Our customers are small packers and shippers who still stick labels on by hand. I want an automatic cell that prints a label for each product and puts it on the top face while the belt keeps moving. Products are dropped on loose, anywhere across the belt and at any angle. They are 100 to 200 mm long, 80 to 150 wide and up to 100 high, and weigh up to 3 kg. Labels are 70 x 50 mm. We need 30 products a minute at 20 m/min, each label within 3 mm of its spot and read back before the product leaves. Customers will want other applying heads later, so allow 2 kg at that point.

It goes into dry packing halls with 230 V single phase (2 kW at most) and shop air in 6 mm tube. Keep it within 4.1 m long, 1.3 m deep and 2.3 m high. I've put 355 kg in the transport plan. The loader stands, so put the belt at 800 mm, give or take 50, with at least 1 m of it open to load. Both ends stay open for products while it runs, yet nobody may be able to reach the labelling mechanism from there; work to ISO 13857. The operator must be able to get at the label roll from the front without tools.

We'll build 40 a year. We're a machine builder with sheet-metal work, machining and assembly in house, but 40 a year won't justify hard moulds or press dies. Two fitters build each machine, so as much as possible should come together on the bench first.

---

**What the moving belt asks for**

Thirty a minute is 2 s per label. At 20 m/min the belt runs 333 mm/s, so products follow each other at 667 mm. An error of 3 mm is 9 ms of travel, so the applying device has to follow the encoder on the belt's motor. A timer would not hold that.

A fixed stamping cylinder is the simplest applicator, but it can't follow a product lying anywhere and turned by any angle. I need x, y, height and rotation. A six-axis arm gives these plus two tilts that a flat top face never uses, and those joints add moving mass. A four-axis SCARA does exactly the job.

**Reach and guarding set the length**

The shoulder stands at x 610, y 385. The belt is 280 wide about y 815, so its far edge is 570 mm from the shoulder. Links of 325 and 275 reach 600. A 500 mm arm would miss labels near that edge.

The belt openings could have light curtains, but products would break them all the time. I use fixed tunnels instead. They leave 118 mm over the belt, enough for a 100 mm product. ISO 13857 asks 850 mm of distance for openings up to 120, and I give 860 at each end. Between the tunnels, 615 mm of belt lies open to the arm. The outlet tunnel therefore runs 520 mm past the cell.

A 3D profile camera sits in a booth over the guarded entry, where the distance is needed anyway. From its laser line to the open zone is 550 mm, or 1.65 s. Scanning the longest product takes 0.75 s of that; the rest is left to find it and send the arm. A code reader looks down through the clear outlet tunnel.

**Two belts**

A separate infeed with its own drive can run slower and open gaps between products. Each belt has 31.75 mm end rollers and a 60 mm drum underneath. At the transfer the two supporting lines are 37 mm apart. Drums at the ends would make that about 66 mm, and an 80 mm wide product lying crosswise, balanced at 40, would tip into the gap.

The belts slide on folded stainless beds, which also back up the label's press. Five products of 3 kg at an assumed friction of 0.3 need about 45 N. The gearmotor gives 7 N m / 0.030 m = 230 N. At 120 rpm the belt can reach 23 m/min.

**The arm, joint by joint**

From the elbow outward I count about 13 kg with the 2 kg load, roughly 0.4 m from the shoulder. With the first link and the reflected rotor that is near 2.5 kg m². From printer to belt the shoulder turns about 56°.

- J1: a 200 W motor and an 80:1 strain wave unit give 34 N m rated and 74 peak. Full peak torque in two swings every 2 s would average 45 N m (rms), above the rating. With 50 N m it averages 33: 50 / 2.5 = 20 rad/s², so the swing takes about 0.44 s.
- J2: the same motor at 50:1, 22 N m rated and 56 peak. It moves only the second link and what that carries.
- J3: a 100 W motor drives a ball screw nut of 20 mm lead through 30:48 teeth. Quill, tool and load weigh about 3.4 kg, or 33 N, against 130 N rated. This axis can fall, so its motor has a brake.
- J4: a 5:1 gearhead and 30:72 teeth give 3.4 N m.

Two swings, four short strokes of about 0.15 s and 0.3 s of dwell come to about 1.8 s. That leaves 0.2 s of the 2 s, on paper.

The crossed roller bearing in the J1 unit carries the arm. With the arm stretched out, its tilting load is about 13 kg x 9.8 x 0.48 m = 61 N m, plus 4 for the first link, which I still have to confirm against the supplier's moment rating. One turned flange centres each motor on its reducer, so each joint drive goes in as a finished module.

The base and both links are sand-cast A356, machined on their seats. The first link milled from a block would start at about 8 kg (435 x 120 x 57), and a wooden pattern suits 40 a year. The hood is vacuum-formed ABS for the same reason.

The pad sits on a sprung plunger with 12 mm of travel, whose spring pushes with 12 to 19 N, so small height errors don't crush a carton. Vacuum comes down the hollow quill.

**Cabinet, guard and panes**

The arm jerks the structure several times a cycle, so the cabinet is a welded frame of 38.1 x 2.1 steel tube, with no brackets to slip. It carries a 12.7 mm aluminium deck. The pedestal is 127 mm square tube and bends by only about 0.01 mm. The deck between its two cross rails, 270 mm apart, is the softer part.

Guard, door and booth are 40 mm slotted aluminium: sawn, screwed, and adjustable for sensors. The panes are 4.76 mm polycarbonate. Each screw passes through an aluminium sleeve, so it tightens on metal and the sheet can still grow. For the panes I use nylon-patch screws, because liquid locker attacks polycarbonate.

The printer stands behind a corner door at the front left. The door stays locked until the arm has stopped.

**Leads and air**

Motor and encoder leads rise through the deck to the side of the arm base that faces away from the belt. Those for the elbow, lift and roll run unbroken through an arched conduit to a swivel over the elbow. They share the twist of J1 and J2, which I estimate at 305° a metre on cable rated for 360°. The air tube takes the same way and loops from a port beside the swivel to the top of the quill.

**Assembly and service**

The cabinet is welded, coated and fitted with its controls, deck and panels. Guard posts and booth frame follow. Conveyors and printer table are built on the bench and lifted in. The arm goes in as modules: pedestal, base, shoulder drive, first link, then the finished second link. The label tool follows. Last, the guard is closed, the door hung and the booth closed. For service, with the air tube unplugged, the hood lifts off and slides back along the conduit. The conveyor belts are tensioned with a key through holes in the drive covers.

**Check against the brief**

- Length 3.68 m, depth 1.17 m over hinges and screw heads, height 2.05 m over the signal tower: met. The door needs about 0.8 m in front when it swings.
- Mass 355 kg: missed. I estimate 407 kg. The deck alone is 44 kg, and I prefer to keep it stiff under the arm. Even without it the cell would be too heavy, so I have to ask: can the transport plan take 407 kg?
- Belt at 795 mm with 1.34 m open to load: met.
- Belt speed 20 m/min: met, with 23 available.
- Product size: met. The longest diagonal is 250 mm, on a 280 mm belt.
- Anywhere across the belt: met. The booth's mouth starts 5 mm outside the belt's near edge, and its flap and clamp cover that width. If it started 10 mm further in, a product lying right at that edge would catch by 5 mm.
- 30 a minute, and 3 mm placing: to be tested.
- 2 kg at the head: met on lift force and brake; the J1 bearing is to be confirmed.
- Supply: 8.4 A x 230 V = 1.9 kVA, and the air inlet takes 6 mm tube: met.
- Reach through the ends: met, 118 mm high and 860 mm deep.
- Label read back: provided for, to be tested with real labels.
- Roll change from the front without tools: met.

Weak spots: the arm reaches further than its guard, so the controller's safely limited position has to keep it off the panes. The rubber end stops are for setting up and won't take a full-speed run. Stretched out and at its full 420° a second, the arm runs on by about 0.66 m in the 0.3 s it takes to brake, yet it picks up labels less than 0.2 m from the door. So the controller also limits its speed safely near the panes. I set that limit by the run-on, measured with 2 kg at the head, which has to end short of them; that may cost some of the 0.2 s left per label. The main belt's return run clears the outlet pane by 8.9 mm when straight and may sag by 8, so its tension needs checking.

The arm's limits of position and speed are settings in its controller, so the model that follows doesn't show them. I won't release the cell until the run-on is measured and both are set. The weight waits only for the buyer's answer.

design.py (build123d, millimetres) builds the pieces and their assembly, and ends with product, the parts list, where each made piece names the folder of its shop programs. Its other words: bodies: what moves as one, the first standing still; joins: how the copies of a body hold; joints: a tree, each at 0 in the pose drawn; stops: copies that meet at the end of a range; couples: gears, screws, belts and cables; springs: their two ends; cables: drawn only; order: each copy with the way it comes from, and how far; show: about six seconds of the product at work; yearly: how many are made in a year; spec: the ratings, loads, sizes and flows of such a product; drives: what moves each axis; tools: tool points with their payload; tolerances: datums, sizes and fits that matter, by piece. Part 1 of 6:

FILE: design.py
"""Label printing and applying cell: infeed conveyor, camera booth, and a guarded SCARA arm beside a label printer."""

import math
from collections import defaultdict
from contextlib import contextmanager
from functools import cache

from build123d import *


RIGHT, LEFT, BACK, FRONT, UP, DOWN = (Vector(v) for v in ((1, 0, 0), (-1, 0, 0), (0, 1, 0), (0, -1, 0), (0, 0, 1), (0, 0, -1)))
STANDING = (Align.CENTER, Align.CENTER, Align.MIN)
CUT = Mode.SUBTRACT

# Stock and threads
SHEET, MID_SHEET, HEAVY_SHEET, STOUT_SHEET, THIN_PLATE, MID_PLATE, PLATE, THICK_PLATE = 1.52, 1.9, 2.28, 3.04, 4.76, 6.35, 9.53, 12.7
PITCH = {3: 0.5, 4: 0.7, 5: 0.8, 6: 1, 8: 1.25, 10: 1.5, 12: 1.75, 16: 2, 22: 1.5, 25: 1.5}
TAP_DRILL = {3: 2.5, 4: 3.3, 5: 4.2, 6: 5, 8: 6.8, 10: 8.5, 12: 10.2, 16: 14, 25: 23.5}
CLEAR = {3: 3.4, 4: 4.5, 5: 5.5, 6: 6.6, 8: 9, 10: 11, 12: 13.5}
SUNK_HEAD = 2.24  # ISO 10642, in diameters
CLINCH_HOLE, RIVET_HOLE, RIVET_SINK = {4: 5.4, 5: 6.4}, {5: 7, 6: 9}, 1  # for clinch nuts in sheet and countersunk rivet nuts in tube
LEAD_IN, FIT = 0.5, 0.02  # the chamfer of a seat; the play of a spigot or a dowel, or the grip of a dowel or a key
EDGE_BREAK = 0.3  # on cut edges that a hand meets: drawn where the bench brushes them, and left to the chamfer mill on flat pieces

# Slotted profile, 40 x 40 with slot 8, and its corner bracket
BAR, TIE = 40, 30
HALF = BAR / 2
SLOT_W, SLOT_LIP, SLOT_DEPTH = 8.2, 4.3, 12.2
SLOT = [(SLOT_W / 2, 0), (SLOT_W / 2, SLOT_LIP), (10.2, SLOT_LIP), (10.2, 7.8), (5.8, SLOT_DEPTH)]  # half a slot: across, and down from the face
BRACKET, BRACKET_W, BRACKET_T, BRACKET_HOLE, BRACKET_TAP, SENSOR_SCREW = 60, 28, 5, 35, 18, 35
PANE_GAP, PANE_HOLE, PANE_SPAN, HOLDER_HOLE = 2, 9.5, 800, 15
SLEEVE_D, SLEEVE_FLANGE = 8, (20, 1.5)  # a sleeve in each hole of a pane takes the screw's force, and leaves the pane room to grow

# Cabinet
CELL_L, CELL_W, DECK_Z, ROOF_Z = 1120, 1150, 670, 1760
TUBE, TUBE_WALL, TUBE_R, FRAME_H = 38.1, 2.1, 4, 517  # welded frame behind the panels
FRAME_TOP = DECK_Z - THICK_PLATE
FRAME_Z = FRAME_TOP - FRAME_H
RAIL_LEVELS = (FRAME_Z + TUBE / 2, FRAME_TOP - TUBE / 2)
CROSS_RAILS, CROSS_RAIL_SCREWS, PAN_RAILS = (230, 500), (480, 740), (230, 720)  # under the pedestal and under the control pan
PANEL_EDGE, PANEL_Z, PANEL_TOP = 18, 135, 668
POST_SCREW, POST_SCREW_Z = 28, 410
FRONT_SCREWS, SIDE_SCREWS = (400, 720), (80, 420, 730, 1070)
DECK_SCREWS_X, DECK_SCREWS_Y = (200, 920), (270, 880)
CORNER_PLATE, FOOT_AT, CASTOR_AT = (213, 134), (50, 50), (158, 86)
CASTOR_HOLES, CASTOR_T, CASTOR_AXLE = (80, 60), 3, (-38, -78)
PULLS, PULL_Z, PULL_CUT = (300, 820), 460, (112, 38)
TRAY_AT, TRAY_SIZE, TRAY_DEPTH = (234, 525), (334, 150), 35
SELECTORS, START_Y, STOP_Y, SWITCH_HOLE = (350, 300, 260, 220), 176, 100, 22.3
FAN_AT, OUTLET_FAN_AT, FAN_HOLES, FAN_BORE = (256, 252), (850, 500), 105, 115.6  # outlet fan
SIDE_CABLE_HOLE, DECK_CABLE_HOLE, GROMMET_HOLE, MAINS_AT = (610, 360), (630, 180), 50, (200, 250)  # mains gland
# The leads through the deck and through the left panel: their places in the grommet, and their diameters
DECK_LEADS = {"arm power": (7, 9, 12), "arm signal": (-6, 13, 9), "printer mains": (-7, 1, 7), "printer data": (-16, 5, 5), "door switch": (-13, -8, 5), "pane switch": (-4, -15, 4),
              "tower": (5, -15, 5), "reader": (13, -9, 5), "valves": (4, -5, 4), "vacuum switch": (-4, -7, 4), "air": (17, 0, 6)}
BOOTH_LEADS = {"main motor": (10, -10, 8), "infeed motor": (10, 0, 8), "stop button": (0, -10, 5), "trigger": (0, 10, 4), "camera": (0, 0, 6), "monitor": (-10, 0, 7), "touch screen": (-10, -10, 5)}
AIR_INLET_AT, OUTLET_ESTOP_AT, PLUG_AT, FAN_FLANGE = (300, 250), (580, 600), (CELL_L + 70, 450, 26), 5
PAN_EARTH, DECK_EARTH, FRAME_EARTH, FRONT_EARTH, END_EARTH = (1000, 120), (1000, 90), 1000, (560, 300), (100, 340)  # earth points
PAN_X, PAN_LIP = (TUBE + 1.5, CELL_L - TUBE - 1.5), 25  # control pan, which shuts the floor, and what stands on it
PAN_Z = FRAME_Z + TUBE + SHEET
CONTROLLER_AT, CONTROLLER_HOLES = (780, 780), (404, 300)
COMPUTER_AT, COMPUTER_HOLES = (300, 860), (304, 170)
DIN_AT, DIN_L, DIN_SCREWS = (530, 200), 790, (-385, 0, 385)
RAIL_UNITS = [("Belt driver", 180), ("Belt driver", 240), ("PLC", 370), ("Safety relay", 520), ("Branch breaker", 570), ("Power supply", 640), ("Contactor", 725), ("Contactor", 780), ("Circuit breaker", 830),
              ("Mains terminals", 887)]
RAIL_SIZES = {"Mains terminals": (74, 62, 50), "Circuit breaker": (36, 82, 74), "Contactor": (45, 78, 95), "Safety relay": (45, 100, 120), "Power supply": (63, 125, 118), "Branch breaker": (41, 130, 121),
              "PLC": (150, 90, 88), "Belt driver": (42, 150, 135)}
VALVE_BOARD_AT, VALVE_BOARD, BOARD_T, BOARD_INSET, BOARD_HOLE = (300, 450), (90, 60), 1.6, 4.5, 3.2
VALVE_BOARD_SOCKETS = [(26, -23), (-10, -23), (-23, 23), (26, 23), (2, 23)]  # supply, inputs, valves, fans, lamps

# Guard
POST_H = ROOF_Z - BAR - DECK_Z
MID_X, MID_Y = 550, 550  # middle posts
DOOR_Z, DOOR_TOP, DOOR_X, DOOR_Y = 680, 1717, 525, 527
HINGE_AT, HINGE_LEVELS, HINGE_HOLES, DOOR_SWING = (527.5, -9), (765, 1630), (22.5, 30), 180
HANDLE_Z, HANDLE_HOLES, CATCH_Z, ACTUATOR_SCREWS = 1177, 100, 1300, 28
DOOR_GAP, BUFFER_LEVELS = MID_Y - HALF - DOOR_Y, (900, 1450)  # door buffers
PANE_SWITCH_Y, TRIGGER_X = 420, -480  # trigger sensor
READER_AT, READER_TILT, READER_SCREWS = (1045, 1150), 40, (1245, 1305)  # y and z; it looks down on the middle of the belt
# ISO 13857 table 4: entry and outlet are under 120 high over the belt, and fixed guards keep the robot more than 850 from each
TUNNEL_TOP, GUARDED_L, TUNNEL_GAP, TUNNEL_HOLE = 913, 860, 3, 15.5
SILL_GAP = 8  # under the rails: the outlet pane's sill clears the sagging return run of the belt
TUNNEL_SLEEVE_D, TUNNEL_SLEEVE_FLANGE = 14, (22, 2)  # its shank spans the rail's slot, so each plain screw is tightened on metal
OUTLET_END, OUTLET_SCREWS, ENTRY_TUNNEL_SCREWS = 1640, (820, 1160, 1380, 1590), (40, 130)
TOWER_AT, TOWER_D, TOWER_TIERS, TOWER_TIER, TOWER_LEAD = (1100, 105), 42, 108, 45, 9

# Camera booth
BOOTH_X, STEP_X, BOOTH_Y = -700, -575, MID_Y - HALF
BOOTH_SIDES = (MID_Y, CELL_W - HALF)
BOOTH_FOOT_Z, SKIRT_Z, STEP_Z, LOW_RAIL_Z, BEARER_Z = 120, 672, 1300, 315, 723
BEND_GAP, FOOT_OFFSET = 2, 27
MOUTH_Y, MOUTH_TOP, FLAP_Z, FLAP_T, FLAP_SCREWS = (670, 1000), 962, 845, 1, (700, 840, 980)
ENTRY_BAR_AT = (BOOTH_X + HALF, TUNNEL_TOP + TIE / 2)  # behind the flap, it sets the entry's height
ENTRY_TUNNEL_X, OUTLET_X = (8, ENTRY_BAR_AT[0] - TIE / 2 + GUARDED_L), (OUTLET_END - GUARDED_L, OUTLET_END)
ESTOP_AT = (620, 1144)
ENTRY_SCREWS = (720, 985, 1255)  # the highest stands under the step rail's end screw
FLOOR_X, FLOOR_LIP, FLOOR_SCREWS, FLOOR_CABLE_HOLE = (BOOTH_X + BAR + 1, -5), 11, (-600, -330, -60), (-606, 606)  # the booth's floor
SIDE_PANEL_SCREWS = [(BOOTH_X + HALF, ENTRY_SCREWS[1]), *[(x, z) for x in (BOOTH_X + HALF, -360, -100) for z in (SKIRT_Z + HALF, STEP_Z - HALF)], *[(x, ROOF_Z - HALF) for x in (STEP_X + HALF, -520, -100)]]
ROOF_SCREWS_X, ROOF_SCREW_Z = (-480, -100), 1350
MONITOR_X, MONITOR_Z, MONITOR, MONITOR_OFF, VESA = -418, 1525, (545, 322, 40), 40, 100
STRAP_W, STRAP_SCREW, MONITOR_HOLE, MONITOR_LEAD = 160, 185, (-520, 1395), 24
CAMERA_X, CAMERA_Z, CAMERA_HOLES, LASER_AT, CAMERA_SCREWS = -300, 1640, (120, 50), (-85, -55, 27), (30, 80)  # camera and its rail

# Conveyors
BELT_Y, AXLE_Z, CONVEYOR_W = 815, 778, 340
RAIL_W, RAIL_H, ROLLER_IN, PIN_SEAT = 25, 36, 16, (10, 6)
INFEED_X, INFEED_L, INFEED_BED_SCREWS, BED_PITCH = -2040, 1095, (70, 330, 765, 1025), 1025
MAIN_X = -940
MAIN_L = OUTLET_END - MAIN_X
OUTLET_BED_L = MAIN_L - 2 * BED_PITCH
OUTLET_BED_SCREWS = (INFEED_BED_SCREWS[0], OUTLET_BED_L - INFEED_BED_SCREWS[0])
INFEED_BEDS = [("Slider bed", INFEED_BED_SCREWS)]
MAIN_BEDS = [*INFEED_BEDS * 2, ("Outlet bed", OUTLET_BED_SCREWS)]
MAIN_BED_SCREWS = tuple(k * BED_PITCH + x for k, (_, screws) in enumerate(MAIN_BEDS) for x in screws)
ROLLER_D, ROLLER_BORE, ROLLER_L, DRUM_D = 31.75, 22.225, 286, 60.325
BEARING = (12, 24, 6)  # 6901
BELT_W, BELT_T, BED_IN, BED_LIP = 280, 1.2, 36, 24
BELT_TOP = AXLE_Z + ROLLER_D / 2 + BELT_T
DRUM_Z, SNUB_X, SNUB_Z, TAKE_UP, CROWN = 690, 26, AXLE_Z - ROLLER_D - BELT_T, (10, 52), (0.4, 55)  # belt path in the drive boxes
DRAW_IN, DRAW_SEAT, DRAW_KEY_HOLE, WASHER = 19.5, (11, 5), 9, (18, 1.6)  # a draw screw inside each drive plate tensions and tracks the belt
KEY, KEY_SINK, KEYWAY_PLAY, PULLEY_KEY = 4, 2.5, 0.3, (11, 33)  # DIN 6885
INFEED_DRUM_X, MAIN_DRUM_X, MOTOR_OFFSET, GEARMOTOR_HOLES, FLANGE_UNIT_HOLES = -1540, -782, 115, 50, 48
CENTRE_PLATE = [(-122, 100), (-77, -47), (167, -47), (207, 100)]  # outlines about the drum
HEAD_PLATE = [(-78, 100), (-78, -165), (77, -165), (77, 100)]
CENTRE_PLATE_SCREWS, HEAD_PLATE_SCREWS = (-80, 40, 160), (-58, 57)
CENTRE_COVER_SCREWS, HEAD_COVER_SCREWS, HEAD_LID_SCREWS = [(-62, -37.5), (152, -37.5)], [(-62, -155.5), (61, -155.5)], [(67.5, -60), (67.5, 30)]
COVER_TOP, HEAD_SEAM = 66, -75  # above the drum's axis
CENTRE_EARTH, HEAD_EARTH = (70, -40, CENTRE_PLATE[1][1]), (-45, 40, HEAD_PLATE[1][1])  # studs in the covers' floors
COVER_LIP, VENT_AT, MOTOR_LEAD, CENTRE_LEAD, HEAD_LEAD = 17, (129, 10), 14, (170, 45), (-63, -75)
VENT_HOLE, VENT_SLOTS, VENT_SLOT_Z = 7, ((86, 100), (134, 176)), 63
GUARD_SCREWS, GUARD_BLOCK, BELT_WAY, GUARD, GUARD_R, GUARD_T = 80, (20, 96, 37), (52, 31), (185, 112, 31.5), 25, 2
GUARD_BACKING = 10  # the centre drive's motor plate reaches so far below its cover, and shuts the back of the belt guard
STANDS, LEG_Z, LEG_PLATE, LEG_PLATE_SCREWS = (-1892, -1136), 60, (92, 40, 145), (32, 55, 110)
CROSS_TIE_Z, LOW_TIE_Z = 125, 160
CONVEYOR_FEET, CONVEYOR_FOOT_OUT, CONVEYOR_FOOT_W, CONVEYOR_FOOT_TOP = (470, 1015), 24, 60, 12
FOOT_TOP = 22  # levelling foot, to the top of its hexagon
CARTON, CARTON_X = (200, 150, 80), -400  # a product under the camera
CARRY = OUTLET_END - CARTON[0] / 2 - CARTON_X

# Printer and air
PRINTER_AT, PRINTER, PRINTER_FEET, TABLE_Z = (225, 324), (270, 360, 320), (220, 280), 745
TABLE_W, TABLE_Y, TABLE_SCREWS = 300, (120, 620), (160, 580)
PEEL_Z, PEEL_OUT, PICK_GAP = 900, 6, 0.5  # the peel edge stands out of the printer's front, and the pad comes down just before it
SHELF_X, SHELF_Y, SHELF_Z, SHELF, SETTING_HOLE = -37, 552, PEEL_Z - 1.5, (110, 80, 9), (47, 27)  # pick-up shelf
AIR_PANEL_AT, AIR_PANEL, EJECTOR_Z, EJECTOR_HOLES = (1000, 345), (190, 198), 85, 96
VALVE_POST_AT, VALVE_POST_H, UPRIGHT_SCREWS = (900, 120), 195, (24, 48)

# Arm
J1_AT, LINK_1, LINK_2, J1_ANGLE, J2_ANGLE = (610, 385), 325, 275, 2, 105
J1_RANGE, J2_RANGE, STROKE, STROKE_UP, PAD_STROKE = 132, 145, 200, 60, 12
J1_RATIO, J2_RATIO, SCREW_LEAD = 80, 50, 20
PEDESTAL_Y, PEDESTAL_TUBE, PEDESTAL_WALL, PEDESTAL_H, PEDESTAL_PLATE = 365, 127, 4.8, 355, 12  # its plates are faced after welding
PEDESTAL_FOOT, PEDESTAL_BOLTS, PEDESTAL_R, PEDESTAL_HOLE, PEDESTAL_RIM = 220, 176, 10, 100, 5
DOWEL, DOWEL_SLOT, PEDESTAL_DOWELS, BASE_DOWELS = 6, 2, 176, 164  # a pin in a hole and one in a slot locate the pedestal and the arm
BASE_Z = DECK_Z + 2 * PEDESTAL_PLATE + PEDESTAL_H
DRAFT, HOOD_DRAFT = 2, 3
BASE_FOOT, BASE_FOOT_T, BASE_BOLTS, BASE_R, BASE_H, BASE_SEAT, BASE_WALL = 180, 14, 150, 74, 175, 152, 8
BASE_TAIL, BASE_TAIL_W, GLAND_X = -135, 132, -108
BASE_WINDOW, BASE_WINDOW_Z, BASE_WINDOW_R, BASE_PLATE_SCREWS = (70, 84), 80, 8, (86, 100)
# Strain wave unit, size 20, and the flange that joins it to its motor
UNIT_OD, UNIT_BODY, UNIT_FLANGE, UNIT_PCD, UNIT_OUT_D, UNIT_OUT_Z, UNIT_OUT_PCD, UNIT_IN_Z, UNIT_IN_PCD = 95, 74, 8, 84, 62, 19, 46, -31.5, 27.5
FLANGE_D, FLANGE_T, FLANGE_PCD, FLANGE_H, SERVO_PILOT, SERVO_PCD, SERVO_SHAFT = 122, 10, 108, 46, 50, 70, 11
HUB_GRIP, HUB_PILOT, HUB_BOSS, HUB_SCREW_Z, UNIT_THREAD, SERVO_THREAD = 11, 3, 11, -7.5, 10, 12
SMALL_DOWEL, OUTPUT_DOWEL_ANGLE, OUTPUT_DOWEL_DEPTH = 4, 22.5, 6  # a pin at each end of the first link clocks it on the output
CLOCK_PIN_DEPTH, CLOCK_PLAY = 6, 0.1  # it is pressed into the link and slides into the output, so that the pilot alone centres
LINK_1_R, LINK_1_H, LINK_1_WALL, LINK_1_WELL, LINK_1_BOSS, CAP_PCD = (60, 50), 55, 7, 45, 57, 99
LINK_1_BORE, LINK_1_SPOT, CAP_THREAD, STOP_THREAD, POST_SEAT = 30, 58, 8, 16, 11
LINK_2_R, LINK_2_H, LINK_2_WALL, LINK_2_FLOOR, LINK_2_PAD, LINK_2_SEAT = (71, 51), 30, 8, 7, 13, 11
LINK_2_Z = LINK_1_BOSS - HUB_PILOT + UNIT_OUT_Z - LINK_2_SEAT
J1_STOP_R, J1_STOP_ANGLE, J2_STOP_R, J2_STOP_ANGLE = 86, 151, 75, 16
STOP_BUFFER, STOP_SLEEVE, STOP_RING, STOP_HEAD = (26, 23), 12.5, 28, (16, 6)
STOP_SPOT, RING_SPOT, SPOT_DEPTH = 20, STOP_RING + 2, 0.5  # the elbow's stop screws bear on spot faces, which are cut from cast pads
HOOD_Z, HOOD_TOP, HOOD_NOSE, HOOD_KNEE, HOOD_T, HOOD_R, HOOD_SCREWS, HOOD_SCREW_Z = 19, 184, 138, 175, 2.5, 17, (104, 186), 25
QUILL_D, QUILL_BORE, QUILL_Z, QUILL_L, QUILL_HOLE = 20, 13, -177, 487, 46
# Quill drives under the hood
NUT_D, NUT_FLANGE_PCD, NUT_FACE_PCD, SPLINE_LOW, SCREW_NUT_TOP = 56, 64, 32, -39, 39
NUT_PILOT, PULLEY_COLLAR = 42, (48, 2)  # each pulley's collar is centred on the ground end of its nut
MOTOR_TEETH, SCREW_TEETH, SPLINE_TEETH, LIFT_BELT_TEETH, ROLL_BELT_TEETH = 30, 48, 72, 106, 168
LIFT_PLATE_Z, ROLL_PLATE_Z, SMALL_PILOT, SMALL_PCD, MOTOR_SLIDE = 66, 44, 30, 46, 4
BRIDGE_X, BRIDGE_W, BRIDGE_T, BRIDGE_INSET, BRIDGE_SEAT_INSET, BELT_ROOM = 208, 90, 10, 8.5, 7.5, (17, 37)
BRIDGE_SCREWS, BRIDGE_DOWELS = [(x, side * 39) for x in (215, 243) for side in (1, -1)], [(229, side * 39) for side in (1, -1)]
BRIDGE_POSTS = [(x, side * 36) for x in (146, 193) for side in (1, -1)]
ROLL_POSTS = [(x, side * 36) for x in (86, 120) for side in (1, -1)]
LIFT_PLATE_X, ARM_BOARD_X, ARM_BOARD, ARM_BOARD_DROP = 134, 56, (40, 58), 20
MAST_POSTS, MAST_POST_L, MAST_POST_AF, MAST_STUD, MAST_T, MAST_X, MAST_W, MAST_RIM = (40, 72), 120, 8, 8, 3.42, (-31, 78), 66, 7.5
ARM_BOARD_SOCKETS = [(-4.5, 23), (6, 23), (0, -23)]  # harness, brake, release button
USER_WINDOW_R, USER_PLATE, USER_PLATE_R, USER_SCREWS, USER_WINDOW, HOOD_GAP = 5, (66, 72), 8, (52, 56), (54, 44), 1
CONDUIT_AT, AIR_PORT_AT, RELEASE_AT = (-10, 0), (17, 8), (17, -11)  # brake release button
CONDUIT_BORE, LEAD_CIRCLE = 20, 12.8
# Label tool, from the quill's end
HOLDER_D, HOLDER_TOP, HOLDER_END, SET_SCREWS_Z, GUIDE_Z, GUIDE_X = 33, 27, -121, (8, 19), -90, 6
PLUNGER_D, PLUNGER_BORES, PLUNGER_STEP, PLUNGER_TOP, SPRING_L, PAD_Z = 12, (5.5, 7.5), -107, -61, 30, -160
STOP_PLAY, KEY_PIN, KEY_PIN_AT, KEY_GROOVE, KEY_GROOVE_FLOOR = 0.25, (5, 45), (0, -13), 5.08, 10.2
FLANGED_BUSH_BORE = 12  # shaft diameter
FLANGED_BUSH_OD = 14  # housing bore
FLANGED_BUSH_L = 12  # length in all, flange included
FLANGED_BUSH_FLANGE = 20  # flange diameter
FLANGED_BUSH_T = 1  # flange thickness
FLANGED_BUSH_CH = 0.8  # length of the lead-in outside
BUSH_D, BUSH_L = FLANGED_BUSH_OD, FLANGED_BUSH_L  # both of the plunger's bushes
PASSAGE_D, PASSAGE_END, SEAL, SEAL_SEAT = 12.5, PLUNGER_TOP + 1, (14, 1.5), 1.15
PAD, FOAM_T, PAD_SCREWS, PAD_PORTS = (70, 50, 10), 3, [(10, 7.5), (-10, -7.5)], (24, 16)


# ---------------------------------------------------------------- Features

def on(at, normal=UP, along=None):
    """The place at a point with its z along normal, and its x along the given way."""
    return Location(Plane(at, x_dir=along, z_dir=normal))


def grid(wide, deep, *z, at=(0, 0)):
    """The four corners of a rectangle."""
    return [(at[0] + i * wide / 2, at[1] + k * deep / 2, *z) for i in (-1, 1) for k in (-1, 1)]


def polar(radius, angle, *z, at=(0, 0)):
    return (at[0] + radius * math.cos(math.radians(angle)), at[1] + radius * math.sin(math.radians(angle)), *z)


def ring(circle, count, *z, start=0, at=(0, 0)):
    """Points evenly spaced on a bolt circle."""
    return [polar(circle / 2, start + 360 * k / count, *z, at=at) for k in range(count)]


def block(x, y, z, radius=0, mode=Mode.ADD):
    """A box between limits; a single number is a centred size. radius rounds its upright edges."""
    (x0, x1), (y0, y1), (z0, z1) = (v if isinstance(v, tuple) else (-v / 2, v / 2) for v in (x, y, z))
    with BuildSketch(Plane(((x0 + x1) / 2, (y0 + y1) / 2, z0))) as plan:
        RectangleRounded(x1 - x0, y1 - y0, radius) if radius else Rectangle(x1 - x0, y1 - y0)
    extrude(plan.sketch, z1 - z0, mode=mode)


def pegs(d, length, spots=((0, 0, 0),), way=UP, mode=Mode.ADD):
    with Locations(*[on(spot, way) for spot in spots]):
        Cylinder(d / 2, length, align=STANDING, mode=mode)


def holes(d, depth, spots=((0, 0, 0),), way=UP):
    pegs(d, depth, spots, way, CUT)


def blind_taps(d, depth, spots, way):
    """Tapped holes with the run-out and point of their drill."""
    core, deep = TAP_DRILL[d] / 2, depth + 3 * PITCH[d]
    with BuildPart() as tool:
        turned([(0, 0), (d / 2, 0), (d / 2, depth), (core, depth), (core, deep), (0, deep + 0.6 * core)])
    with Locations(*[on(spot, way) for spot in spots]):
        add(tool.part, mode=CUT)


def blind_holes(d, depth, spots, way):
    """Drilled holes with the point of their drill."""
    with BuildPart() as tool:
        turned([(0, 0), (d / 2, 0), (d / 2, depth), (0, depth + 0.3 * d)])
    with Locations(*[on(spot, way) for spot in spots]):
        add(tool.part, mode=CUT)


def lead_ins(d, spots, way):
    """Chamfers at the mouths of bores."""
    with Locations(*[on(spot, way) for spot in spots]):
        Cone(d / 2 + LEAD_IN, d / 2, LEAD_IN, align=STANDING, mode=CUT)


def turned(section, mode=Mode.ADD):
    """A body about z from its half section of (r, z) corners."""
    with BuildSketch(Plane.XZ) as half:
        Polygon(*section, align=None)
    revolve(half.sketch, Axis.Z, mode=mode)


def prism(corners, length, plane=Plane.XY, radius=0, mode=Mode.ADD):
    with BuildSketch(plane) as outline:
        Polygon(*corners, align=None)
        if radius:
            fillet(outline.vertices(), radius)
    extrude(outline.sketch, length, dir=plane.z_dir, mode=mode)


def slots(spots, length, width, depth, angle=0, z=0):
    """Slots that are length long between their centres."""
    with BuildSketch(Plane.XY.offset(z)) as plan:
        with Locations(*spots):
            SlotCenterToCenter(length, width, rotation=angle)
    extrude(plan.sketch, depth, mode=CUT)


def hexagon(flats, z0, z1, mode=Mode.ADD):
    with BuildSketch(Plane.XY.offset(z0)) as plan:
        RegularPolygon(flats / 2, 6, major_radius=False)
    extrude(plan.sketch, z1 - z0, mode=mode)


def folded(path, t, span, plane=Plane.XZ):
    """Sheet of thickness t that lies left of a path of corners; span: its limits along the plane's normal. Plate takes a wider bend."""
    radius = t if t < THIN_PLATE else round(1.5 * t)
    near = [Vector(p) for p in path]
    lefts = [UP.cross(b - a).normalized() for a, b in zip(near, near[1:])]
    far = [p + (u + v) * (t / (1 + u.dot(v))) for p, u, v in zip(near, lefts[:1] + lefts, lefts + lefts[-1:])]
    with BuildSketch() as section:
        Polygon(*near, *far[::-1], align=None)
        for p, q, u, v in zip(near[1:], far[1:], lefts, lefts[1:]):
            inner, outer = (q, p) if u.cross(v).Z > 0 else (p, q)
            fillet(section.vertices().sort_by_distance(outer)[0], radius + t)
            fillet(section.vertices().sort_by_distance(inner)[0], radius)
    extrude(plane.offset(span[0]).location * section.sketch, span[1] - span[0], dir=plane.z_dir)


def break_outline(sheet, t, size):
    """Breaks a folded sheet's outline on both skins, before its holes go in."""
    if size:
        chamfer([edge for edge in sheet.edges() if abs(edge.length - t) > 0.01 and is_sharp(sheet, edge)], size)


def is_sharp(part, edge):
    one, other = (face.normal_at(edge @ 0.5) for face in part.faces() if edge in face.edges())
    return one.get_angle(other) > 5


def break_ends(bar):
    """Breaks both sawn ends of a profile along z, before its holes go in."""
    ends = bar.faces().filter_by(Plane.XY)
    chamfer([edge for end in ends for edge in end.outer_wire().edges()], EDGE_BREAK)


def egg(radii, length, z=0, inset=0):
    """The plan of a link: two circles and their tangents."""
    r0, r1 = radii[0] - inset, radii[1] - inset
    angle = math.degrees(math.acos((r0 - r1) / length))
    a, b, c, d = polar(r0, angle), polar(r0, -angle), polar(r1, -angle, at=(length, 0)), polar(r1, angle, at=(length, 0))
    with BuildSketch(Plane.XY.offset(z)) as plan:
        with BuildLine():
            ThreePointArc(a, (-r0, 0), b)
            Line(b, c)
            ThreePointArc(c, (length + r1, 0), d)
            Line(d, a)
        make_face()
    return plan.sketch


def slot_corners(face, scale=1):
    """A slot's corners from right to left, in a face that looks along +y."""
    return [(x * scale, face - down * scale) for x, down in SLOT] + [(-x * scale, face - down * scale) for x, down in SLOT[::-1]]


def profile_section(size):
    scale = size / BAR
    with BuildSketch() as section:
        RectangleRounded(size, size, 2.5 * scale)
        with PolarLocations(0, 4):
            Polygon(*slot_corners(size / 2, scale), align=None, mode=CUT)
        with GridLocations(30 * scale, 30 * scale, 2, 2):
            Rectangle(6 * scale, 6 * scale, mode=CUT)
        Circle(TAP_DRILL[8] / 2, mode=CUT)
    return section.sketch


def profile(length, size=BAR, ends=(0, 0), cross=(), screw=8, open_ends=False):
    """Slotted profile along z. ends: the thread in each end; cross: (z, side) of screws that pass through it, with the head sunk in that side's slot."""
    with BuildPart() as bar:
        extrude(profile_section(size), length)
        if open_ends:
            break_ends(bar)
        for thread, z, way in zip(ends, (0, length), (UP, DOWN)):
            if thread == 8:
                holes(8, 24, [(0, 0, z)], way)
            elif thread:
                holes(thread, 36, [(0, 0, z)], way)
                holes(TAP_DRILL[thread], 42, [(0, 0, z)], way)
        for z, side, *d in cross:
            d, mouth = d[0] if d else screw, side * (size / 2) + UP * z
            holes(CLEAR[d], size if size < BAR else size - SLOT_DEPTH + 1, [mouth], -side)
            holes({6: 11, 8: 15}[d], SLOT_DEPTH * size / BAR, [mouth], -side)
    return bar.part


def tube_seat(thread, z, side, offset=0):
    """A rivet nut's thread and its place in a frame tube, so far from the middle of that side."""
    return thread, on(side * (TUBE / 2) + Vector(abs(side.Y), abs(side.X)) * offset + UP * z, side)


def box_tube(length, seats=(), size=TUBE, wall=TUBE_WALL, radius=TUBE_R):
    """Square tube along z, with countersunk holes for rivet nuts."""
    with BuildPart() as tube:
        block(size, size, (0, length), radius)
        block(size - 2 * wall, size - 2 * wall, (0, length), radius - wall, CUT)
        for thread, place in seats:
            with Locations(place):
                CounterSinkHole(RIVET_HOLE[thread] / 2, RIVET_HOLE[thread] / 2 + RIVET_SINK, wall + 0.5, 90)
    return tube.part


def edge_middles(wide, high):
    """The middle of each long edge of an opening, and the way in from there."""
    sides = [(wide, (wide / 2, 0), BACK), (wide, (wide / 2, high), FRONT), (high, (0, high / 2), RIGHT), (high, (wide, high / 2), LEFT)]
    return [(Vector(spot), way) for length, spot, way in sides if length > PANE_SPAN]


def pane_screws(wide, high):
    return grid(wide - 2 * BRACKET_TAP, high - 2 * BRACKET_TAP, 0, at=(wide / 2, high / 2)) + [spot + way * BRACKET_TAP for spot, way in edge_middles(wide, high)]


def pane(wide, high, opening=None):
    """A pane for an opening of this size, with a hole over each corner bracket and holder. opening: a cut-out's limits across and up, and its corners' radius."""
    with BuildPart() as sheet:
        block((PANE_GAP, wide - PANE_GAP), (PANE_GAP, high - PANE_GAP), (0, THIN_PLATE), 3)
        holes(PANE_HOLE, THIN_PLATE, pane_screws(wide, high))
        if opening:
            block(*opening[:2], (0, THIN_PLATE), opening[2], CUT)
    return sheet.part


# ---------------------------------------------------------------- Belts and pulleys

def belt_runs(wheels):
    """The ends of each straight run, clockwise round wheels (x, y, r); r is negative for a wheel on the belt's back."""
    runs = []
    for (x0, y0, r0), (x1, y1, r1) in zip(wheels, wheels[1:] + wheels[:1]):
        left = math.degrees(math.atan2(y1 - y0, x1 - x0) + math.acos((r0 - r1) / math.hypot(x1 - x0, y1 - y0)))
        runs.append((polar(r0, left, at=(x0, y0)), polar(r1, left, at=(x1, y1))))
    return runs


def belt_loop(wheels, outside):
    """The area within a belt's line, which lies so far outside the wheels."""
    runs = belt_runs([(x, y, r + outside) for x, y, r in wheels])
    with BuildSketch() as area:
        with BuildLine():
            for (a, b), (c, _) in zip(runs, runs[1:] + runs[:1]):
                Line(a, b)
                TangentArc(b, c, tangent=Vector(b) - Vector(a))
        make_face()
    return area.sketch


def belt_centres(pitch, teeth, first, second):
    """The distance between two pulleys that a toothed belt of so many teeth asks."""
    r0, r1, centres = first * pitch / math.tau, second * pitch / math.tau, teeth * pitch / 3
    for _ in range(20):
        lean = math.asin((r0 - r1) / centres)
        centres = (teeth * pitch - r0 * (math.pi + 2 * lean) - r1 * (math.pi - 2 * lean)) / (2 * math.cos(lean))
    return centres


def toothed_belt(pitch, teeth, first, second, width):
    """An HTD belt from a pulley at the origin to one along +x; a tooth lies on -x."""
    r0, r1, centres = first * pitch / math.tau, second * pitch / math.tau, belt_centres(pitch, teeth, first, second)
    lean = math.asin((r0 - r1) / centres)
    wrap, run = r0 * (math.pi / 2 + lean), centres * math.cos(lean)

    def point(s, inside):
        side, s = (1, s) if s <= teeth * pitch / 2 else (-1, teeth * pitch - s)
        if s < wrap:
            x, y = polar(r0 - inside, 180 - math.degrees(s / r0))
        elif s < wrap + run:
            x, y = polar(s - wrap, -math.degrees(lean), at=polar(r0 - inside, 90 - math.degrees(lean)))
        else:
            x, y = polar(r1 - inside, math.degrees((teeth * pitch / 2 - s) / r1), at=(centres, 0))
        return x, side * y

    tooth = [(-0.3, 0.11), (-0.14, 0.47), (0.14, 0.47), (0.3, 0.11)]
    with BuildPart() as belt:
        extrude(belt_loop([(0, 0, r0), (centres, 0, r1)], 0.27 * pitch), width / 2, both=True)
        prism([point((k + u) % teeth * pitch, inside * pitch) for k in range(teeth) for u, inside in tooth], width, Plane.XY.offset(-width / 2), mode=CUT)
    return belt.part


def pulley_rim(pitch, teeth, width):
    """The toothed rim of an HTD pulley with its two flanges, centred on z = 0; a groove lies on +x."""
    r = teeth * pitch / math.tau
    groove = [(-0.35, 0.127), (-0.2, 0.54), (0.2, 0.54), (0.35, 0.127)]
    prism([polar(r - inside * pitch, 360 * (k + u) / teeth) for k in range(teeth) for u, inside in groove], width, Plane.XY.offset(-width / 2))
    pegs(round(2 * r + pitch), 1.5, [(0, 0, width / 2), (0, 0, -width / 2 - 1.5)])


LIFT_MOTOR_X = LINK_2 - belt_centres(3, LIFT_BELT_TEETH, MOTOR_TEETH, SCREW_TEETH)
ROLL_MOTOR_X = LINK_2 - belt_centres(3, ROLL_BELT_TEETH, MOTOR_TEETH, SPLINE_TEETH)


# ---------------------------------------------------------------- Standard parts

@cache
def cap_screw(d, length):
    head, key = {3: (5.5, 2.5), 4: (7, 3), 5: (8.5, 4), 6: (10, 5), 8: (13, 6), 10: (16, 8)}[d]
    with BuildPart() as screw:
        pegs(head, d)
        pegs(d, length, way=DOWN)
        hexagon(key, 0.45 * d, d, CUT)
    return screw.part


@cache
def button_screw(d, length):
    head, key = {3: (5.7, 2), 4: (7.6, 2.5), 5: (9.5, 3), 6: (10.5, 4), 8: (14, 5)}[d]
    with BuildPart() as screw:
        turned([(0, -length), (d / 2, -length), (d / 2, 0), (head / 2, 0), (head / 2, 0.12 * d), (0.42 * d, 0.55 * d), (0, 0.55 * d)])
        hexagon(key, 0.2 * d, d, CUT)
    return screw.part


@cache
def sunk_screw(d, length):
    with BuildPart() as screw:
        turned([(0, -length), (d / 2, -length), (d / 2, -0.62 * d), (SUNK_HEAD * d / 2, 0), (0, 0)])
        hexagon(0.6 * d, -0.4 * d, 0, CUT)
    return screw.part


@cache
def set_screw(d, length):
    with BuildPart() as screw:
        pegs(d, length, way=DOWN)
        hexagon(d / 2, -0.4 * length, 0, CUT)
    return screw.part


@cache
def dowel_pin(d, length):
    with BuildPart() as pin:
        pegs(d, length)
        chamfer(pin.edges().filter_by(GeomType.CIRCLE), d / 10)
    return pin.part


@cache
def nut(d):
    flats, high = {4: (7, 3.2), 5: (8, 4.7), 12: (18, 10.8), 16: (24, 14.8)}[d]
    with BuildPart() as body:
        hexagon(flats, 0, high)
        holes(d, high)
    return body.part


@cache
def lock_nut(d):
    with BuildPart() as body:
        add(nut(d))
        pegs(1.6 * d, 1.25 * d)  # collar with the nylon ring
        holes(d, 1.25 * d)
    return body.part


@cache
def clinch_nut(d):
    with BuildPart() as body:
        pegs({4: 7.9, 5: 8.7}[d], 2)
        pegs(CLINCH_HOLE[d], 0.9, way=DOWN)
        holes(d, 3, [(0, 0, -1)])
    return body.part


@cache
def clinch_stud(d, length):
    with BuildPart() as stud:
        pegs(d, length)
    return stud.part


def rivet_nut(d, length, thread):
    r = RIVET_HOLE[d] / 2
    with BuildPart() as body:
        turned([(r + RIVET_SINK, 0), (r, -RIVET_SINK), (r, 0.4 - length), (r - 0.4, -length), (d / 2, -length), (d / 2, thread - length), (r - 0.8, thread - length), (r - 0.8, 0)])
    return body.part


@cache
def make_rivet_nut_m5():
    return rivet_nut(5, 12, 6)


@cache
def make_rivet_nut_m6():
    return rivet_nut(6, 14, 7)


@cache
def make_slot_nut():
    """Its origin is on the profile's face, with x along the slot."""
    with BuildPart() as hammer:
        block(7.8, 16, (-SLOT_LIP - 4.2, -SLOT_LIP), 2)
        pegs(7.8, 1.5, [(0, 0, -SLOT_LIP)])
        holes(6, SLOT_DEPTH, way=DOWN)
    return hammer.part


@cache
def make_corner_bracket():
    with BuildPart() as bracket:
        with BuildSketch():
            with BuildLine():
                Polyline((BRACKET_T, BRACKET), (0, BRACKET), (0, 0), (BRACKET, 0), (BRACKET, BRACKET_T))
                ThreePointArc((BRACKET, BRACKET_T), (25, 25), (BRACKET_T, BRACKET))
            make_face()
        extrude(amount=BRACKET_W / 2, both=True)
        block((BRACKET_T, BRACKET), (BRACKET_T, BRACKET), BRACKET_W - 8, mode=CUT)
        holes(CLEAR[6], BRACKET_T, [(BRACKET_HOLE, 0, 0)], BACK)
        holes(CLEAR[6], BRACKET_T, [(0, BRACKET_HOLE, 0)], RIGHT)
        pegs(10, BRACKET_W, [(BRACKET_TAP, BRACKET_TAP, -BRACKET_W / 2)])
        holes(5, BRACKET_W, [(BRACKET_TAP, BRACKET_TAP, -BRACKET_W / 2)])
    return bracket.part


@cache
def make_pane_holder():
    with BuildPart() as holder:
        block((-7, HOLDER_HOLE + 8), (0, BRACKET_T), BRACKET_W)
        block(14, (0, BRACKET_TAP + 7), BRACKET_W, 3)
        holes(CLEAR[6], BRACKET_T, [(HOLDER_HOLE, 0, 0)], BACK)
        holes(5, BRACKET_W, [(0, BRACKET_TAP, -BRACKET_W / 2)])
    return holder.part


def sleeve_section(screw, d, flange):
    """A flanged sleeve whose shank is as long as the polycarbonate is thick."""
    bore, rim, top = CLEAR[screw] / 2, flange[0] / 2, flange[1]
    return [(bore, -THIN_PLATE), (d / 2 - 0.3, -THIN_PLATE), (d / 2, 0.3 - THIN_PLATE), (d / 2, 0), (rim, 0), (rim, top), (bore, top)]


SLEEVE_SECTION, TUNNEL_SLEEVE_SECTION = sleeve_section(5, SLEEVE_D, SLEEVE_FLANGE), sleeve_section(6, TUNNEL_SLEEVE_D, TUNNEL_SLEEVE_FLANGE)


@cache
def make_pane_sleeve():
    with BuildPart() as sleeve:
        turned(SLEEVE_SECTION)
    return sleeve.part


@cache
def make_tunnel_sleeve():
    with BuildPart() as sleeve:
        turned(TUNNEL_SLEEVE_SECTION)
    return sleeve.part


@cache
def make_end_cap():
    with BuildPart() as cap:
        block(BAR, BAR, (0, 3), 2.5)
        pegs(TAP_DRILL[8] + 0.08, 10, way=DOWN)  # ribbed peg
    return cap.part


def levelling_foot(thread, plate, length):
    with BuildPart() as foot:
        turned([(0, 0), (plate / 2, 0), (plate / 2, 5), (thread, 14), (0, 14)])
        hexagon(1.5 * thread, 14, FOOT_TOP)
        pegs(thread, length, [(0, 0, FOOT_TOP)])
    return foot.part


@cache
def make_cell_foot():
    return levelling_foot(16, 75, 140)


@cache
def make_booth_foot():
    return levelling_foot(12, 50, 125)


@cache
def make_leg_foot():
    return levelling_foot(12, 50, 65)


@cache
def make_castor_fork():
    with BuildPart() as fork:
        block(100, 85, (-CASTOR_T, 0), 8)
        holes(CLEAR[8], CASTOR_T, grid(*CASTOR_HOLES, -CASTOR_T))
        pegs(64, 13, [(0, 0, -CASTOR_T)], DOWN)
        for x in (-24.5, 22):
            prism([(22, -13), (-24, -13), (-52, -86), (-29, -93)], 2.5, Plane.YZ.offset(x), 4)
        pegs(10, 60, [(-30, *CASTOR_AXLE)], RIGHT)
    return fork.part


@cache
def make_castor_wheel():
    with BuildPart() as wheel:
        turned([(5, -22), (11, -22), (11, -8), (36, -8), (38, -16), (46, -16), (50, -11), (50, 11), (46, 16), (38, 16), (36, 8), (11, 8), (11, 22), (5, 22)])
    return wheel.part


def lead_grommet(t, leads):
    """A grommet for a wall of thickness t, which shuts tight round each lead."""
    r = GROMMET_HOLE / 2
    with BuildPart() as grommet:
        turned([(0, -2), (r + 1, -2), (r + 1, 0), (r, 0), (r, t), (r + 4, t), (r + 4, t + 3), (0, t + 3)])
        for x, y, d in leads:
            holes(d, t + 5, [(x, y, -2)])
    return grommet.part


@cache
def make_grommet():
    return lead_grommet(SHEET, [(-y, z, d) for y, z, d in BOOTH_LEADS.values()])


@cache
def make_deck_grommet():
    return lead_grommet(THICK_PLATE, DECK_LEADS.values())


@cache
def make_floor_grommet():
    return lead_grommet(MID_SHEET, [(-y, z, d) for name, (y, z, d) in BOOTH_LEADS.items() if "motor" not in name])


# ---------------------------------------------------------------- Cabinet

LOW_RAIL_SCREWS = [LOW_RAIL_Z + way * (HALF + BRACKET_HOLE) for way in (1, -1)]
FRONT_PANEL_SCREWS = [(x, z) for x in FRONT_SCREWS for z in RAIL_LEVELS] + [(POST_SCREW, POST_SCREW_Z), (CELL_L - POST_SCREW, POST_SCREW_Z)]
END_PANEL_SCREWS = [(y, z) for y in SIDE_SCREWS for z in RAIL_LEVELS] + [(POST_SCREW, POST_SCREW_Z), (CELL_W - POST_SCREW, POST_SCREW_Z)]
PAN_SCREWS = [(x, y) for x in DECK_SCREWS_X for y in (TUBE / 2, CELL_W - TUBE / 2)]
DECK_SCREWS = PAN_SCREWS + [(x, y) for y in DECK_SCREWS_Y for x in (TUBE / 2, CELL_L - TUBE / 2)] + [(x, y) for x in CROSS_RAIL_SCREWS for y in CROSS_RAILS]
SWITCHES = [(y, TRAY_AT[1]) for y in (*SELECTORS, START_Y, STOP_Y)]
CONTROL_SCREWS = grid(*CONTROLLER_HOLES, at=CONTROLLER_AT) + grid(*COMPUTER_HOLES, at=COMPUTER_AT) + [(DIN_AT[0] + x, DIN_AT[1]) for x in DIN_SCREWS]
VALVE_BOARD_SCREWS = grid(VALVE_BOARD[0] - 2 * BOARD_INSET, VALVE_BOARD[1] - 2 * BOARD_INSET)
# Fixed openings of the guard: the corner that their pane starts from, the way along their sill, their width, and their pane
OPENINGS = [((MID_X + HALF, HALF), RIGHT, CELL_L - BAR - MID_X - HALF, "Front pane"), ((CELL_L - HALF, BAR), BACK, MID_Y - HALF - BAR, "Side pane"),
            ((CELL_L - HALF, MID_Y + HALF), BACK, CELL_W - BAR - MID_Y - HALF, "Outlet pane"), ((CELL_L - BAR, CELL_W - HALF), LEFT, CELL_L - 2 * BAR, "Rear pane"),
            ((HALF, MID_Y + HALF), BACK, CELL_W - BAR - MID_Y - HALF, "Tunnel pane")]
TABLE_FEET = [(PRINTER_AT[0] + side * (TABLE_W / 2 + 14), y) for side in (-1, 1) for y in TABLE_SCREWS]
CONVEYOR_FOOT_SCREWS = [(x, BELT_Y + side * (CONVEYOR_W / 2 + CONVEYOR_FOOT_OUT)) for x in CONVEYOR_FEET for side in (-1, 1)]
AIR_SCREWS = [(AIR_PANEL_AT[0] + UPRIGHT_SCREWS[0], AIR_PANEL_AT[1] + y) for y in (-65, 65)] + [(VALVE_POST_AT[0] + x, VALVE_POST_AT[1]) for x in UPRIGHT_SCREWS]


def level(spots, z=0):
    return [(x, y, z) for x, y in spots]


def rail_seats(panel=(), top=()):
    return [tube_seat(5, s - TUBE, LEFT) for s in panel] + [tube_seat(6, s - TUBE, BACK) for s in top]


POST_SEATS = [tube_seat(5, POST_SCREW_Z - FRAME_Z, side, POST_SCREW - TUBE / 2) for side in (LEFT, FRONT)]
FRAME_SEATS = {"Frame post": POST_SEATS,
               "Frame post for the booth": POST_SEATS + [tube_seat(6, z - FRAME_Z, FRONT, HALF - TUBE / 2) for z in LOW_RAIL_SCREWS],
               "Frame stud": [tube_seat(6, z - FRAME_Z - TUBE, LEFT) for z in LOW_RAIL_SCREWS],
               "Frame front rail": rail_seats(FRONT_SCREWS, DECK_SCREWS_X),
               "Frame side rail": rail_seats(SIDE_SCREWS, DECK_SCREWS_Y),
               "Frame low side rail": rail_seats(SIDE_SCREWS),
               "Frame cross rail": rail_seats(top=CROSS_RAIL_SCREWS) + [tube_seat(5, FRAME_EARTH - TUBE, FRONT)]}  # the two are alike, so one earth nut is spare


@cache
def make_frame_post():
    return box_tube(FRAME_H, FRAME_SEATS["Frame post"])


@cache
def make_frame_post_for_the_booth():
    return box_tube(FRAME_H, FRAME_SEATS["Frame post for the booth"])


@cache
def make_frame_stud():
    return box_tube(FRAME_H - 2 * TUBE, FRAME_SEATS["Frame stud"])


@cache
def make_frame_front_rail():
    return box_tube(CELL_L - 2 * TUBE, FRAME_SEATS["Frame front rail"])


@cache
def make_frame_side_rail():
    return box_tube(CELL_W - 2 * TUBE, FRAME_SEATS["Frame side rail"])


@cache
def make_frame_low_side_rail():
    return box_tube(CELL_W - 2 * TUBE, FRAME_SEATS["Frame low side rail"])


@cache
def make_frame_cross_rail():
    return box_tube(CELL_L - 2 * TUBE, FRAME_SEATS["Frame cross rail"])


@cache
def make_frame_pan_rail():
    return box_tube(CELL_L - 2 * TUBE)


@cache
def make_corner_plate():
    with BuildPart() as plate:
        block((0, CORNER_PLATE[0]), (0, CORNER_PLATE[1]), PLATE, 6)
        holes(16, PLATE, level([FOOT_AT], -PLATE / 2))
        holes(8, PLATE, grid(*CASTOR_HOLES, -PLATE / 2, at=CASTOR_AT))
    return plate.part


@cache
def make_deck():
    sills = [Vector(corner) + way * s for corner, way, wide, _ in OPENINGS for s in (BRACKET_HOLE, wide - BRACKET_HOLE, *[wide / 2 + HOLDER_HOLE] * (wide > PANE_SPAN))]
    with BuildPart() as deck:
        block((0, CELL_L), (0, CELL_W), (0, THICK_PLATE), 2)
        holes(CLEAR[6], THICK_PLATE, level(DECK_SCREWS))
        holes(6, THICK_PLATE, sills + level(TABLE_FEET + CONVEYOR_FOOT_SCREWS + AIR_SCREWS))
        holes(5, THICK_PLATE, level([DECK_EARTH]))
        holes(8, THICK_PLATE, grid(PEDESTAL_BOLTS, PEDESTAL_BOLTS, 0, at=(J1_AT[0], PEDESTAL_Y)))
        holes(DOWEL - FIT, THICK_PLATE, ring(PEDESTAL_DOWELS, 2, 0, at=(J1_AT[0], PEDESTAL_Y)))
        holes(GROMMET_HOLE, THICK_PLATE, level([DECK_CABLE_HOLE]))
    return deck.part

@cache
def make_front_panel():
    with BuildPart() as panel:
        block((PANEL_EDGE, CELL_L - PANEL_EDGE), (PANEL_Z, PANEL_TOP), (0, SHEET), 2)
        holes(CLEAR[5], SHEET, level(FRONT_PANEL_SCREWS))
        holes(5, SHEET, level([FRONT_EARTH]))
        for x in PULLS:
            block((x - PULL_CUT[0] / 2, x + PULL_CUT[0] / 2), (PULL_Z - PULL_CUT[1] / 2, PULL_Z + PULL_CUT[1] / 2), (0, SHEET), 2, CUT)
    return panel.part


def end_panel(far_edge, fan):
    block((PANEL_EDGE, far_edge), (PANEL_Z, PANEL_TOP), (0, SHEET), 2)
    holes(CLEAR[5], SHEET, level(END_PANEL_SCREWS))
    holes(5, SHEET, level([END_EARTH]))
    holes(FAN_BORE, SHEET, level([fan]))
    holes(CLEAR[4], SHEET, grid(FAN_HOLES, FAN_HOLES, 0, at=fan))


@cache
def make_left_panel():
    with BuildPart() as panel:
        end_panel(CELL_W, FAN_AT)
        block(*[(middle - size / 2, middle + size / 2) for middle, size in zip(TRAY_AT, TRAY_SIZE)], (0, SHEET), 2, CUT)
        holes(CLEAR[6], SHEET, [(y, z, 0) for y in BOOTH_SIDES for z in LOW_RAIL_SCREWS])
        holes(GROMMET_HOLE, SHEET, level([SIDE_CABLE_HOLE]))
    return panel.part


@cache
def make_right_panel():
    with BuildPart() as panel:
        end_panel(CELL_W - PANEL_EDGE, OUTLET_FAN_AT)
        holes(20.5, SHEET, level([MAINS_AT]))
        holes(12.5, SHEET, level([AIR_INLET_AT]))
        holes(SWITCH_HOLE, SHEET, level([OUTLET_ESTOP_AT]))
    return panel.part


@cache
def make_switch_tray():
    w, h, top = TRAY_SIZE[0] / 2 + SHEET, TRAY_SIZE[1] / 2 + SHEET, TRAY_DEPTH + SHEET
    with BuildPart() as tray:
        folded([(-w, top), (-w, 0), (w, 0), (w, top)], SHEET, (2 * SHEET - h, h - 2 * SHEET))
        folded([(-h, top), (-h, 0), (h, 0), (h, top)], SHEET, (2 * SHEET - w, w - 2 * SHEET), Plane.YZ)
        holes(SWITCH_HOLE, SHEET, [(y - TRAY_AT[0], 0, 0) for y, _ in SWITCHES])
    return tray.part


@cache
def make_control_pan():
    with BuildPart() as pan:
        folded([(PAN_X[0], PAN_LIP), (PAN_X[0], 0), (PAN_X[1], 0), (PAN_X[1], PAN_LIP)], SHEET, (5 - CELL_W, -5))
        holes(CLEAR[6], SHEET, level(PAN_SCREWS))
        holes(CLINCH_HOLE[5], SHEET, level(CONTROL_SCREWS))
        holes(5, SHEET, level([PAN_EARTH]))
        holes(4.2, SHEET, [(VALVE_BOARD_AT[0] + x, VALVE_BOARD_AT[1] + y, 0) for x, y in VALVE_BOARD_SCREWS])
    return pan.part


@cache
def make_recessed_pull():
    w, h = PULL_CUT[0] - 0.2, PULL_CUT[1] - 0.2
    with BuildPart() as pull:
        block(122, 48, (0, 2), 5)
        block(w, h, (-22, 0), 3)
        for side in (1, -1):
            prism([(side * h / 2, -SHEET), (side * (h / 2 + 0.6), -SHEET), (side * h / 2, -7)], 60, Plane.YZ.offset(-30))
        block(w - 3, h - 3, (-20, 2), 2, CUT)
    return pull.part


@cache
def make_fan_filter():
    with BuildPart() as cover:
        block(130, 130, (0, 9), 6)
        for k in range(-4, 5):
            block(92, (11 * k - 3, 11 * k + 3), (0, 9), mode=CUT)
        holes(CLEAR[4], 9, grid(FAN_HOLES, FAN_HOLES, 0))
        holes(8.5, 3, grid(FAN_HOLES, FAN_HOLES, 6))
    return cover.part


@cache
def make_fan():
    with BuildPart() as fan:
        for z in (0, 38 - FAN_FLANGE):
            block(120, 120, (z, z + FAN_FLANGE), 5)
        pegs(119, 38)
        holes(FAN_BORE, 38)
        pegs(54, 36, [(0, 0, 2)])
        block(118, 5, (34, 38))
        for k in range(7):
            prism([(-13, 6), (-11, 6), (13, 30), (11, 30)], 35, Plane.YZ.rotated((0, 0, 360 * k / 7)).offset(18))
        holes(4.3, 38, grid(FAN_HOLES, FAN_HOLES, 0))
    return fan.part


def switch_head(height):
    """A 22 mm operator: bezel, button and threaded neck."""
    turned([(0, -12), (11, -12), (11, 0), (14.5, 0), (14.5, 7), (13, 9), (11, 9), (11, height), (0, height)])


@cache
def make_selector_switch():
    with BuildPart() as head:
        switch_head(12)
        block(7, 26, (9, 26), 3)
    return head.part


@cache
def make_push_button():
    with BuildPart() as head:
        switch_head(13)
    return head.part


@cache
def make_emergency_stop_button():
    with BuildPart() as head:
        switch_head(20)
        turned([(0, 18), (20, 18), (20, 27), (17, 31), (8, 33), (0, 33)])
    return head.part


@cache
def make_legend_plate():
    with BuildPart() as plate:
        pegs(60, 1)
        holes(SWITCH_HOLE, 1)
    return plate.part


@cache
def make_contact_block():
    """The 3 A are its contacts' rating; the LED of a lit one takes 15 mA."""
    with BuildPart() as body:
        pegs(29, 14)
        block(30, 38, (14, 44), 2)
        holes(22, 13)
    return body.part


def control_box(size, screws):
    """A cased unit with a mounting flange at each end."""
    block(size[0], size[1], (0, size[2]), 4)
    block(screws[0] + 20, screws[1] + 24, (0, 2), 4)
    holes(CLEAR[5], 2, grid(*screws, 0))


@cache
def make_robot_controller():
    with BuildPart() as case:
        control_box((380, 350, 180), CONTROLLER_HOLES)
        for x in (-130, -50, 30):
            block((x, x + 55), (-190, -175), (40, 70))  # motor, signal and I/O sockets
        for k in range(8):
            block((100 + 10 * k, 105 + 10 * k), (-175, -171), (40, 150), mode=CUT)
    return case.part


@cache
def make_vision_computer():
    with BuildPart() as case:
        control_box((280, 220, 100), COMPUTER_HOLES)
        for k in range(-6, 7):
            block((20 * k - 5, 20 * k + 5), 220, (85, 100), mode=CUT)
    return case.part


@cache
def make_din_rail():
    half = [(13.5, 0), (13.5, 6.5), (17.5, 6.5), (17.5, 7.5), (12.5, 7.5), (12.5, 1)]  # EN 60715 top hat
    with BuildPart() as rail:
        prism(half + [(-y, z) for y, z in half[::-1]], DIN_L, Plane.YZ.offset(-DIN_L / 2))
        holes(CLEAR[5], 1, [(x, 0, 0) for x in DIN_SCREWS])
    return rail.part


def rail_unit(wide, long, high):
    """A unit that clips on the DIN rail, with a terminal step at each end."""
    with BuildPart() as case:
        block(wide, long, (4, high - 20))
        block(wide, long - 36, (4, high))
        block(wide, 35, (6.5, 7.5), mode=CUT)
        block(wide, 33.6, (4, 6.5), mode=CUT)
    return case.part


@cache
def make_mains_terminals():
    return rail_unit(*RAIL_SIZES["Mains terminals"])


@cache
def make_circuit_breaker():
    return rail_unit(*RAIL_SIZES["Circuit breaker"])


@cache
def make_contactor():
    return rail_unit(*RAIL_SIZES["Contactor"])


@cache
def make_safety_relay():
    return rail_unit(*RAIL_SIZES["Safety relay"])


@cache
def make_power_supply():
    return rail_unit(*RAIL_SIZES["Power supply"])


@cache
def make_branch_breaker():
    return rail_unit(*RAIL_SIZES["Branch breaker"])


@cache
def make_plc():
    return rail_unit(*RAIL_SIZES["PLC"])


@cache
def make_belt_driver():
    return rail_unit(*RAIL_SIZES["Belt driver"])


def cable_gland(d, neck):
    turned([(0.3 * d, -neck), (d / 2, -neck), (d / 2, 0), (0.6 * d, 0), (0.6 * d, 20), (0.45 * d, 25), (0.3 * d, 25)])
    hexagon(1.25 * d, 0, 5)
    holes(0.6 * d, 5)


@cache
def make_mains_gland():
    with BuildPart() as gland:
        cable_gland(20, 10)
    return gland.part


@cache
def make_gland_nut():
    with BuildPart() as lock:
        hexagon(26, 0, 5)
        holes(20, 5)
    return lock.part


@cache
def make_mains_plug():
    with BuildPart() as plug:
        turned([(0, 0), (12, 0), (20, 30), (26, 45), (26, 90), (22, 90), (22, 125), (19, 125), (19, 92), (0, 92)])
        pegs(5, 30, ring(17.5, 3, 92))
    return plug.part


@cache
def make_toothed_washer():
    with BuildPart() as washer:
        pegs(8, 0.6)
        with Locations(Pos(0, 0, 0.3)):
            with PolarLocations(4.3, 8):
                Box(1.2, 1.6, 0.6)
        holes(5.3, 0.6)
    return washer.part


@cache
def make_earth_lug():
    with BuildPart() as lug:
        pegs(10, 1)
        block((0, 10), 5, (0, 1))
        pegs(5, 8, [(8, 0, 2.5)], RIGHT)
        holes(5.3, 1)
    return lug.part


@cache
def standoff(length):
    with BuildPart() as post:
        pegs(4.2, length)
        holes(3, length)
    return post.part


def circuit_board(size):
    with BuildPart() as board:
        block(*size, (0, BOARD_T))
        holes(BOARD_HOLE, BOARD_T, grid(size[0] - 2 * BOARD_INSET, size[1] - 2 * BOARD_INSET, 0))
    return board.part


@cache
def make_valve_board():
    return circuit_board(VALVE_BOARD)


# ---------------------------------------------------------------- Guard and door

STILE_H = DOOR_TOP - DOOR_Z - 2 * BAR
ROOF_BAYS = ((BAR, MID_Y - HALF - BAR, "Front roof pane"), (MID_Y + HALF, CELL_W - BAR - MID_Y - HALF, "Rear roof pane"))


@cache
def make_guard_post():
    return profile(POST_H)


@cache
def make_roof_front_rail():
    return profile(CELL_L)


@cache
def make_roof_side_rail():
    with BuildPart() as rail:
        add(profile(CELL_W - 2 * BAR))
        holes(TOWER_LEAD, BAR, [(0, -HALF, TOWER_AT[1] - BAR)], BACK)  # the signal tower's lead
    return rail.part


@cache
def make_roof_cross_rail():
    return profile(CELL_L - 2 * BAR)


@cache
def make_door_stile():
    return profile(STILE_H)


@cache
def make_door_front_rail():
    return profile(DOOR_X - BAR)


@cache
def make_door_side_rail():
    return profile(DOOR_Y)


@cache
def make_front_pane():
    return pane(OPENINGS[0][2], POST_H)


@cache
def make_side_pane():
    return pane(OPENINGS[1][2], POST_H)


def across_belt(wide):
    """The limits of an opening over the belt, from its pane's corner."""
    middle = BELT_Y - MID_Y - HALF
    return middle - wide / 2, middle + wide / 2


@cache
def make_tunnel_pane():
    return pane(OPENINGS[4][2], POST_H, (across_belt(CONVEYOR_W + 2 * TUNNEL_GAP), (-20, TUNNEL_TOP - DECK_Z), 10))
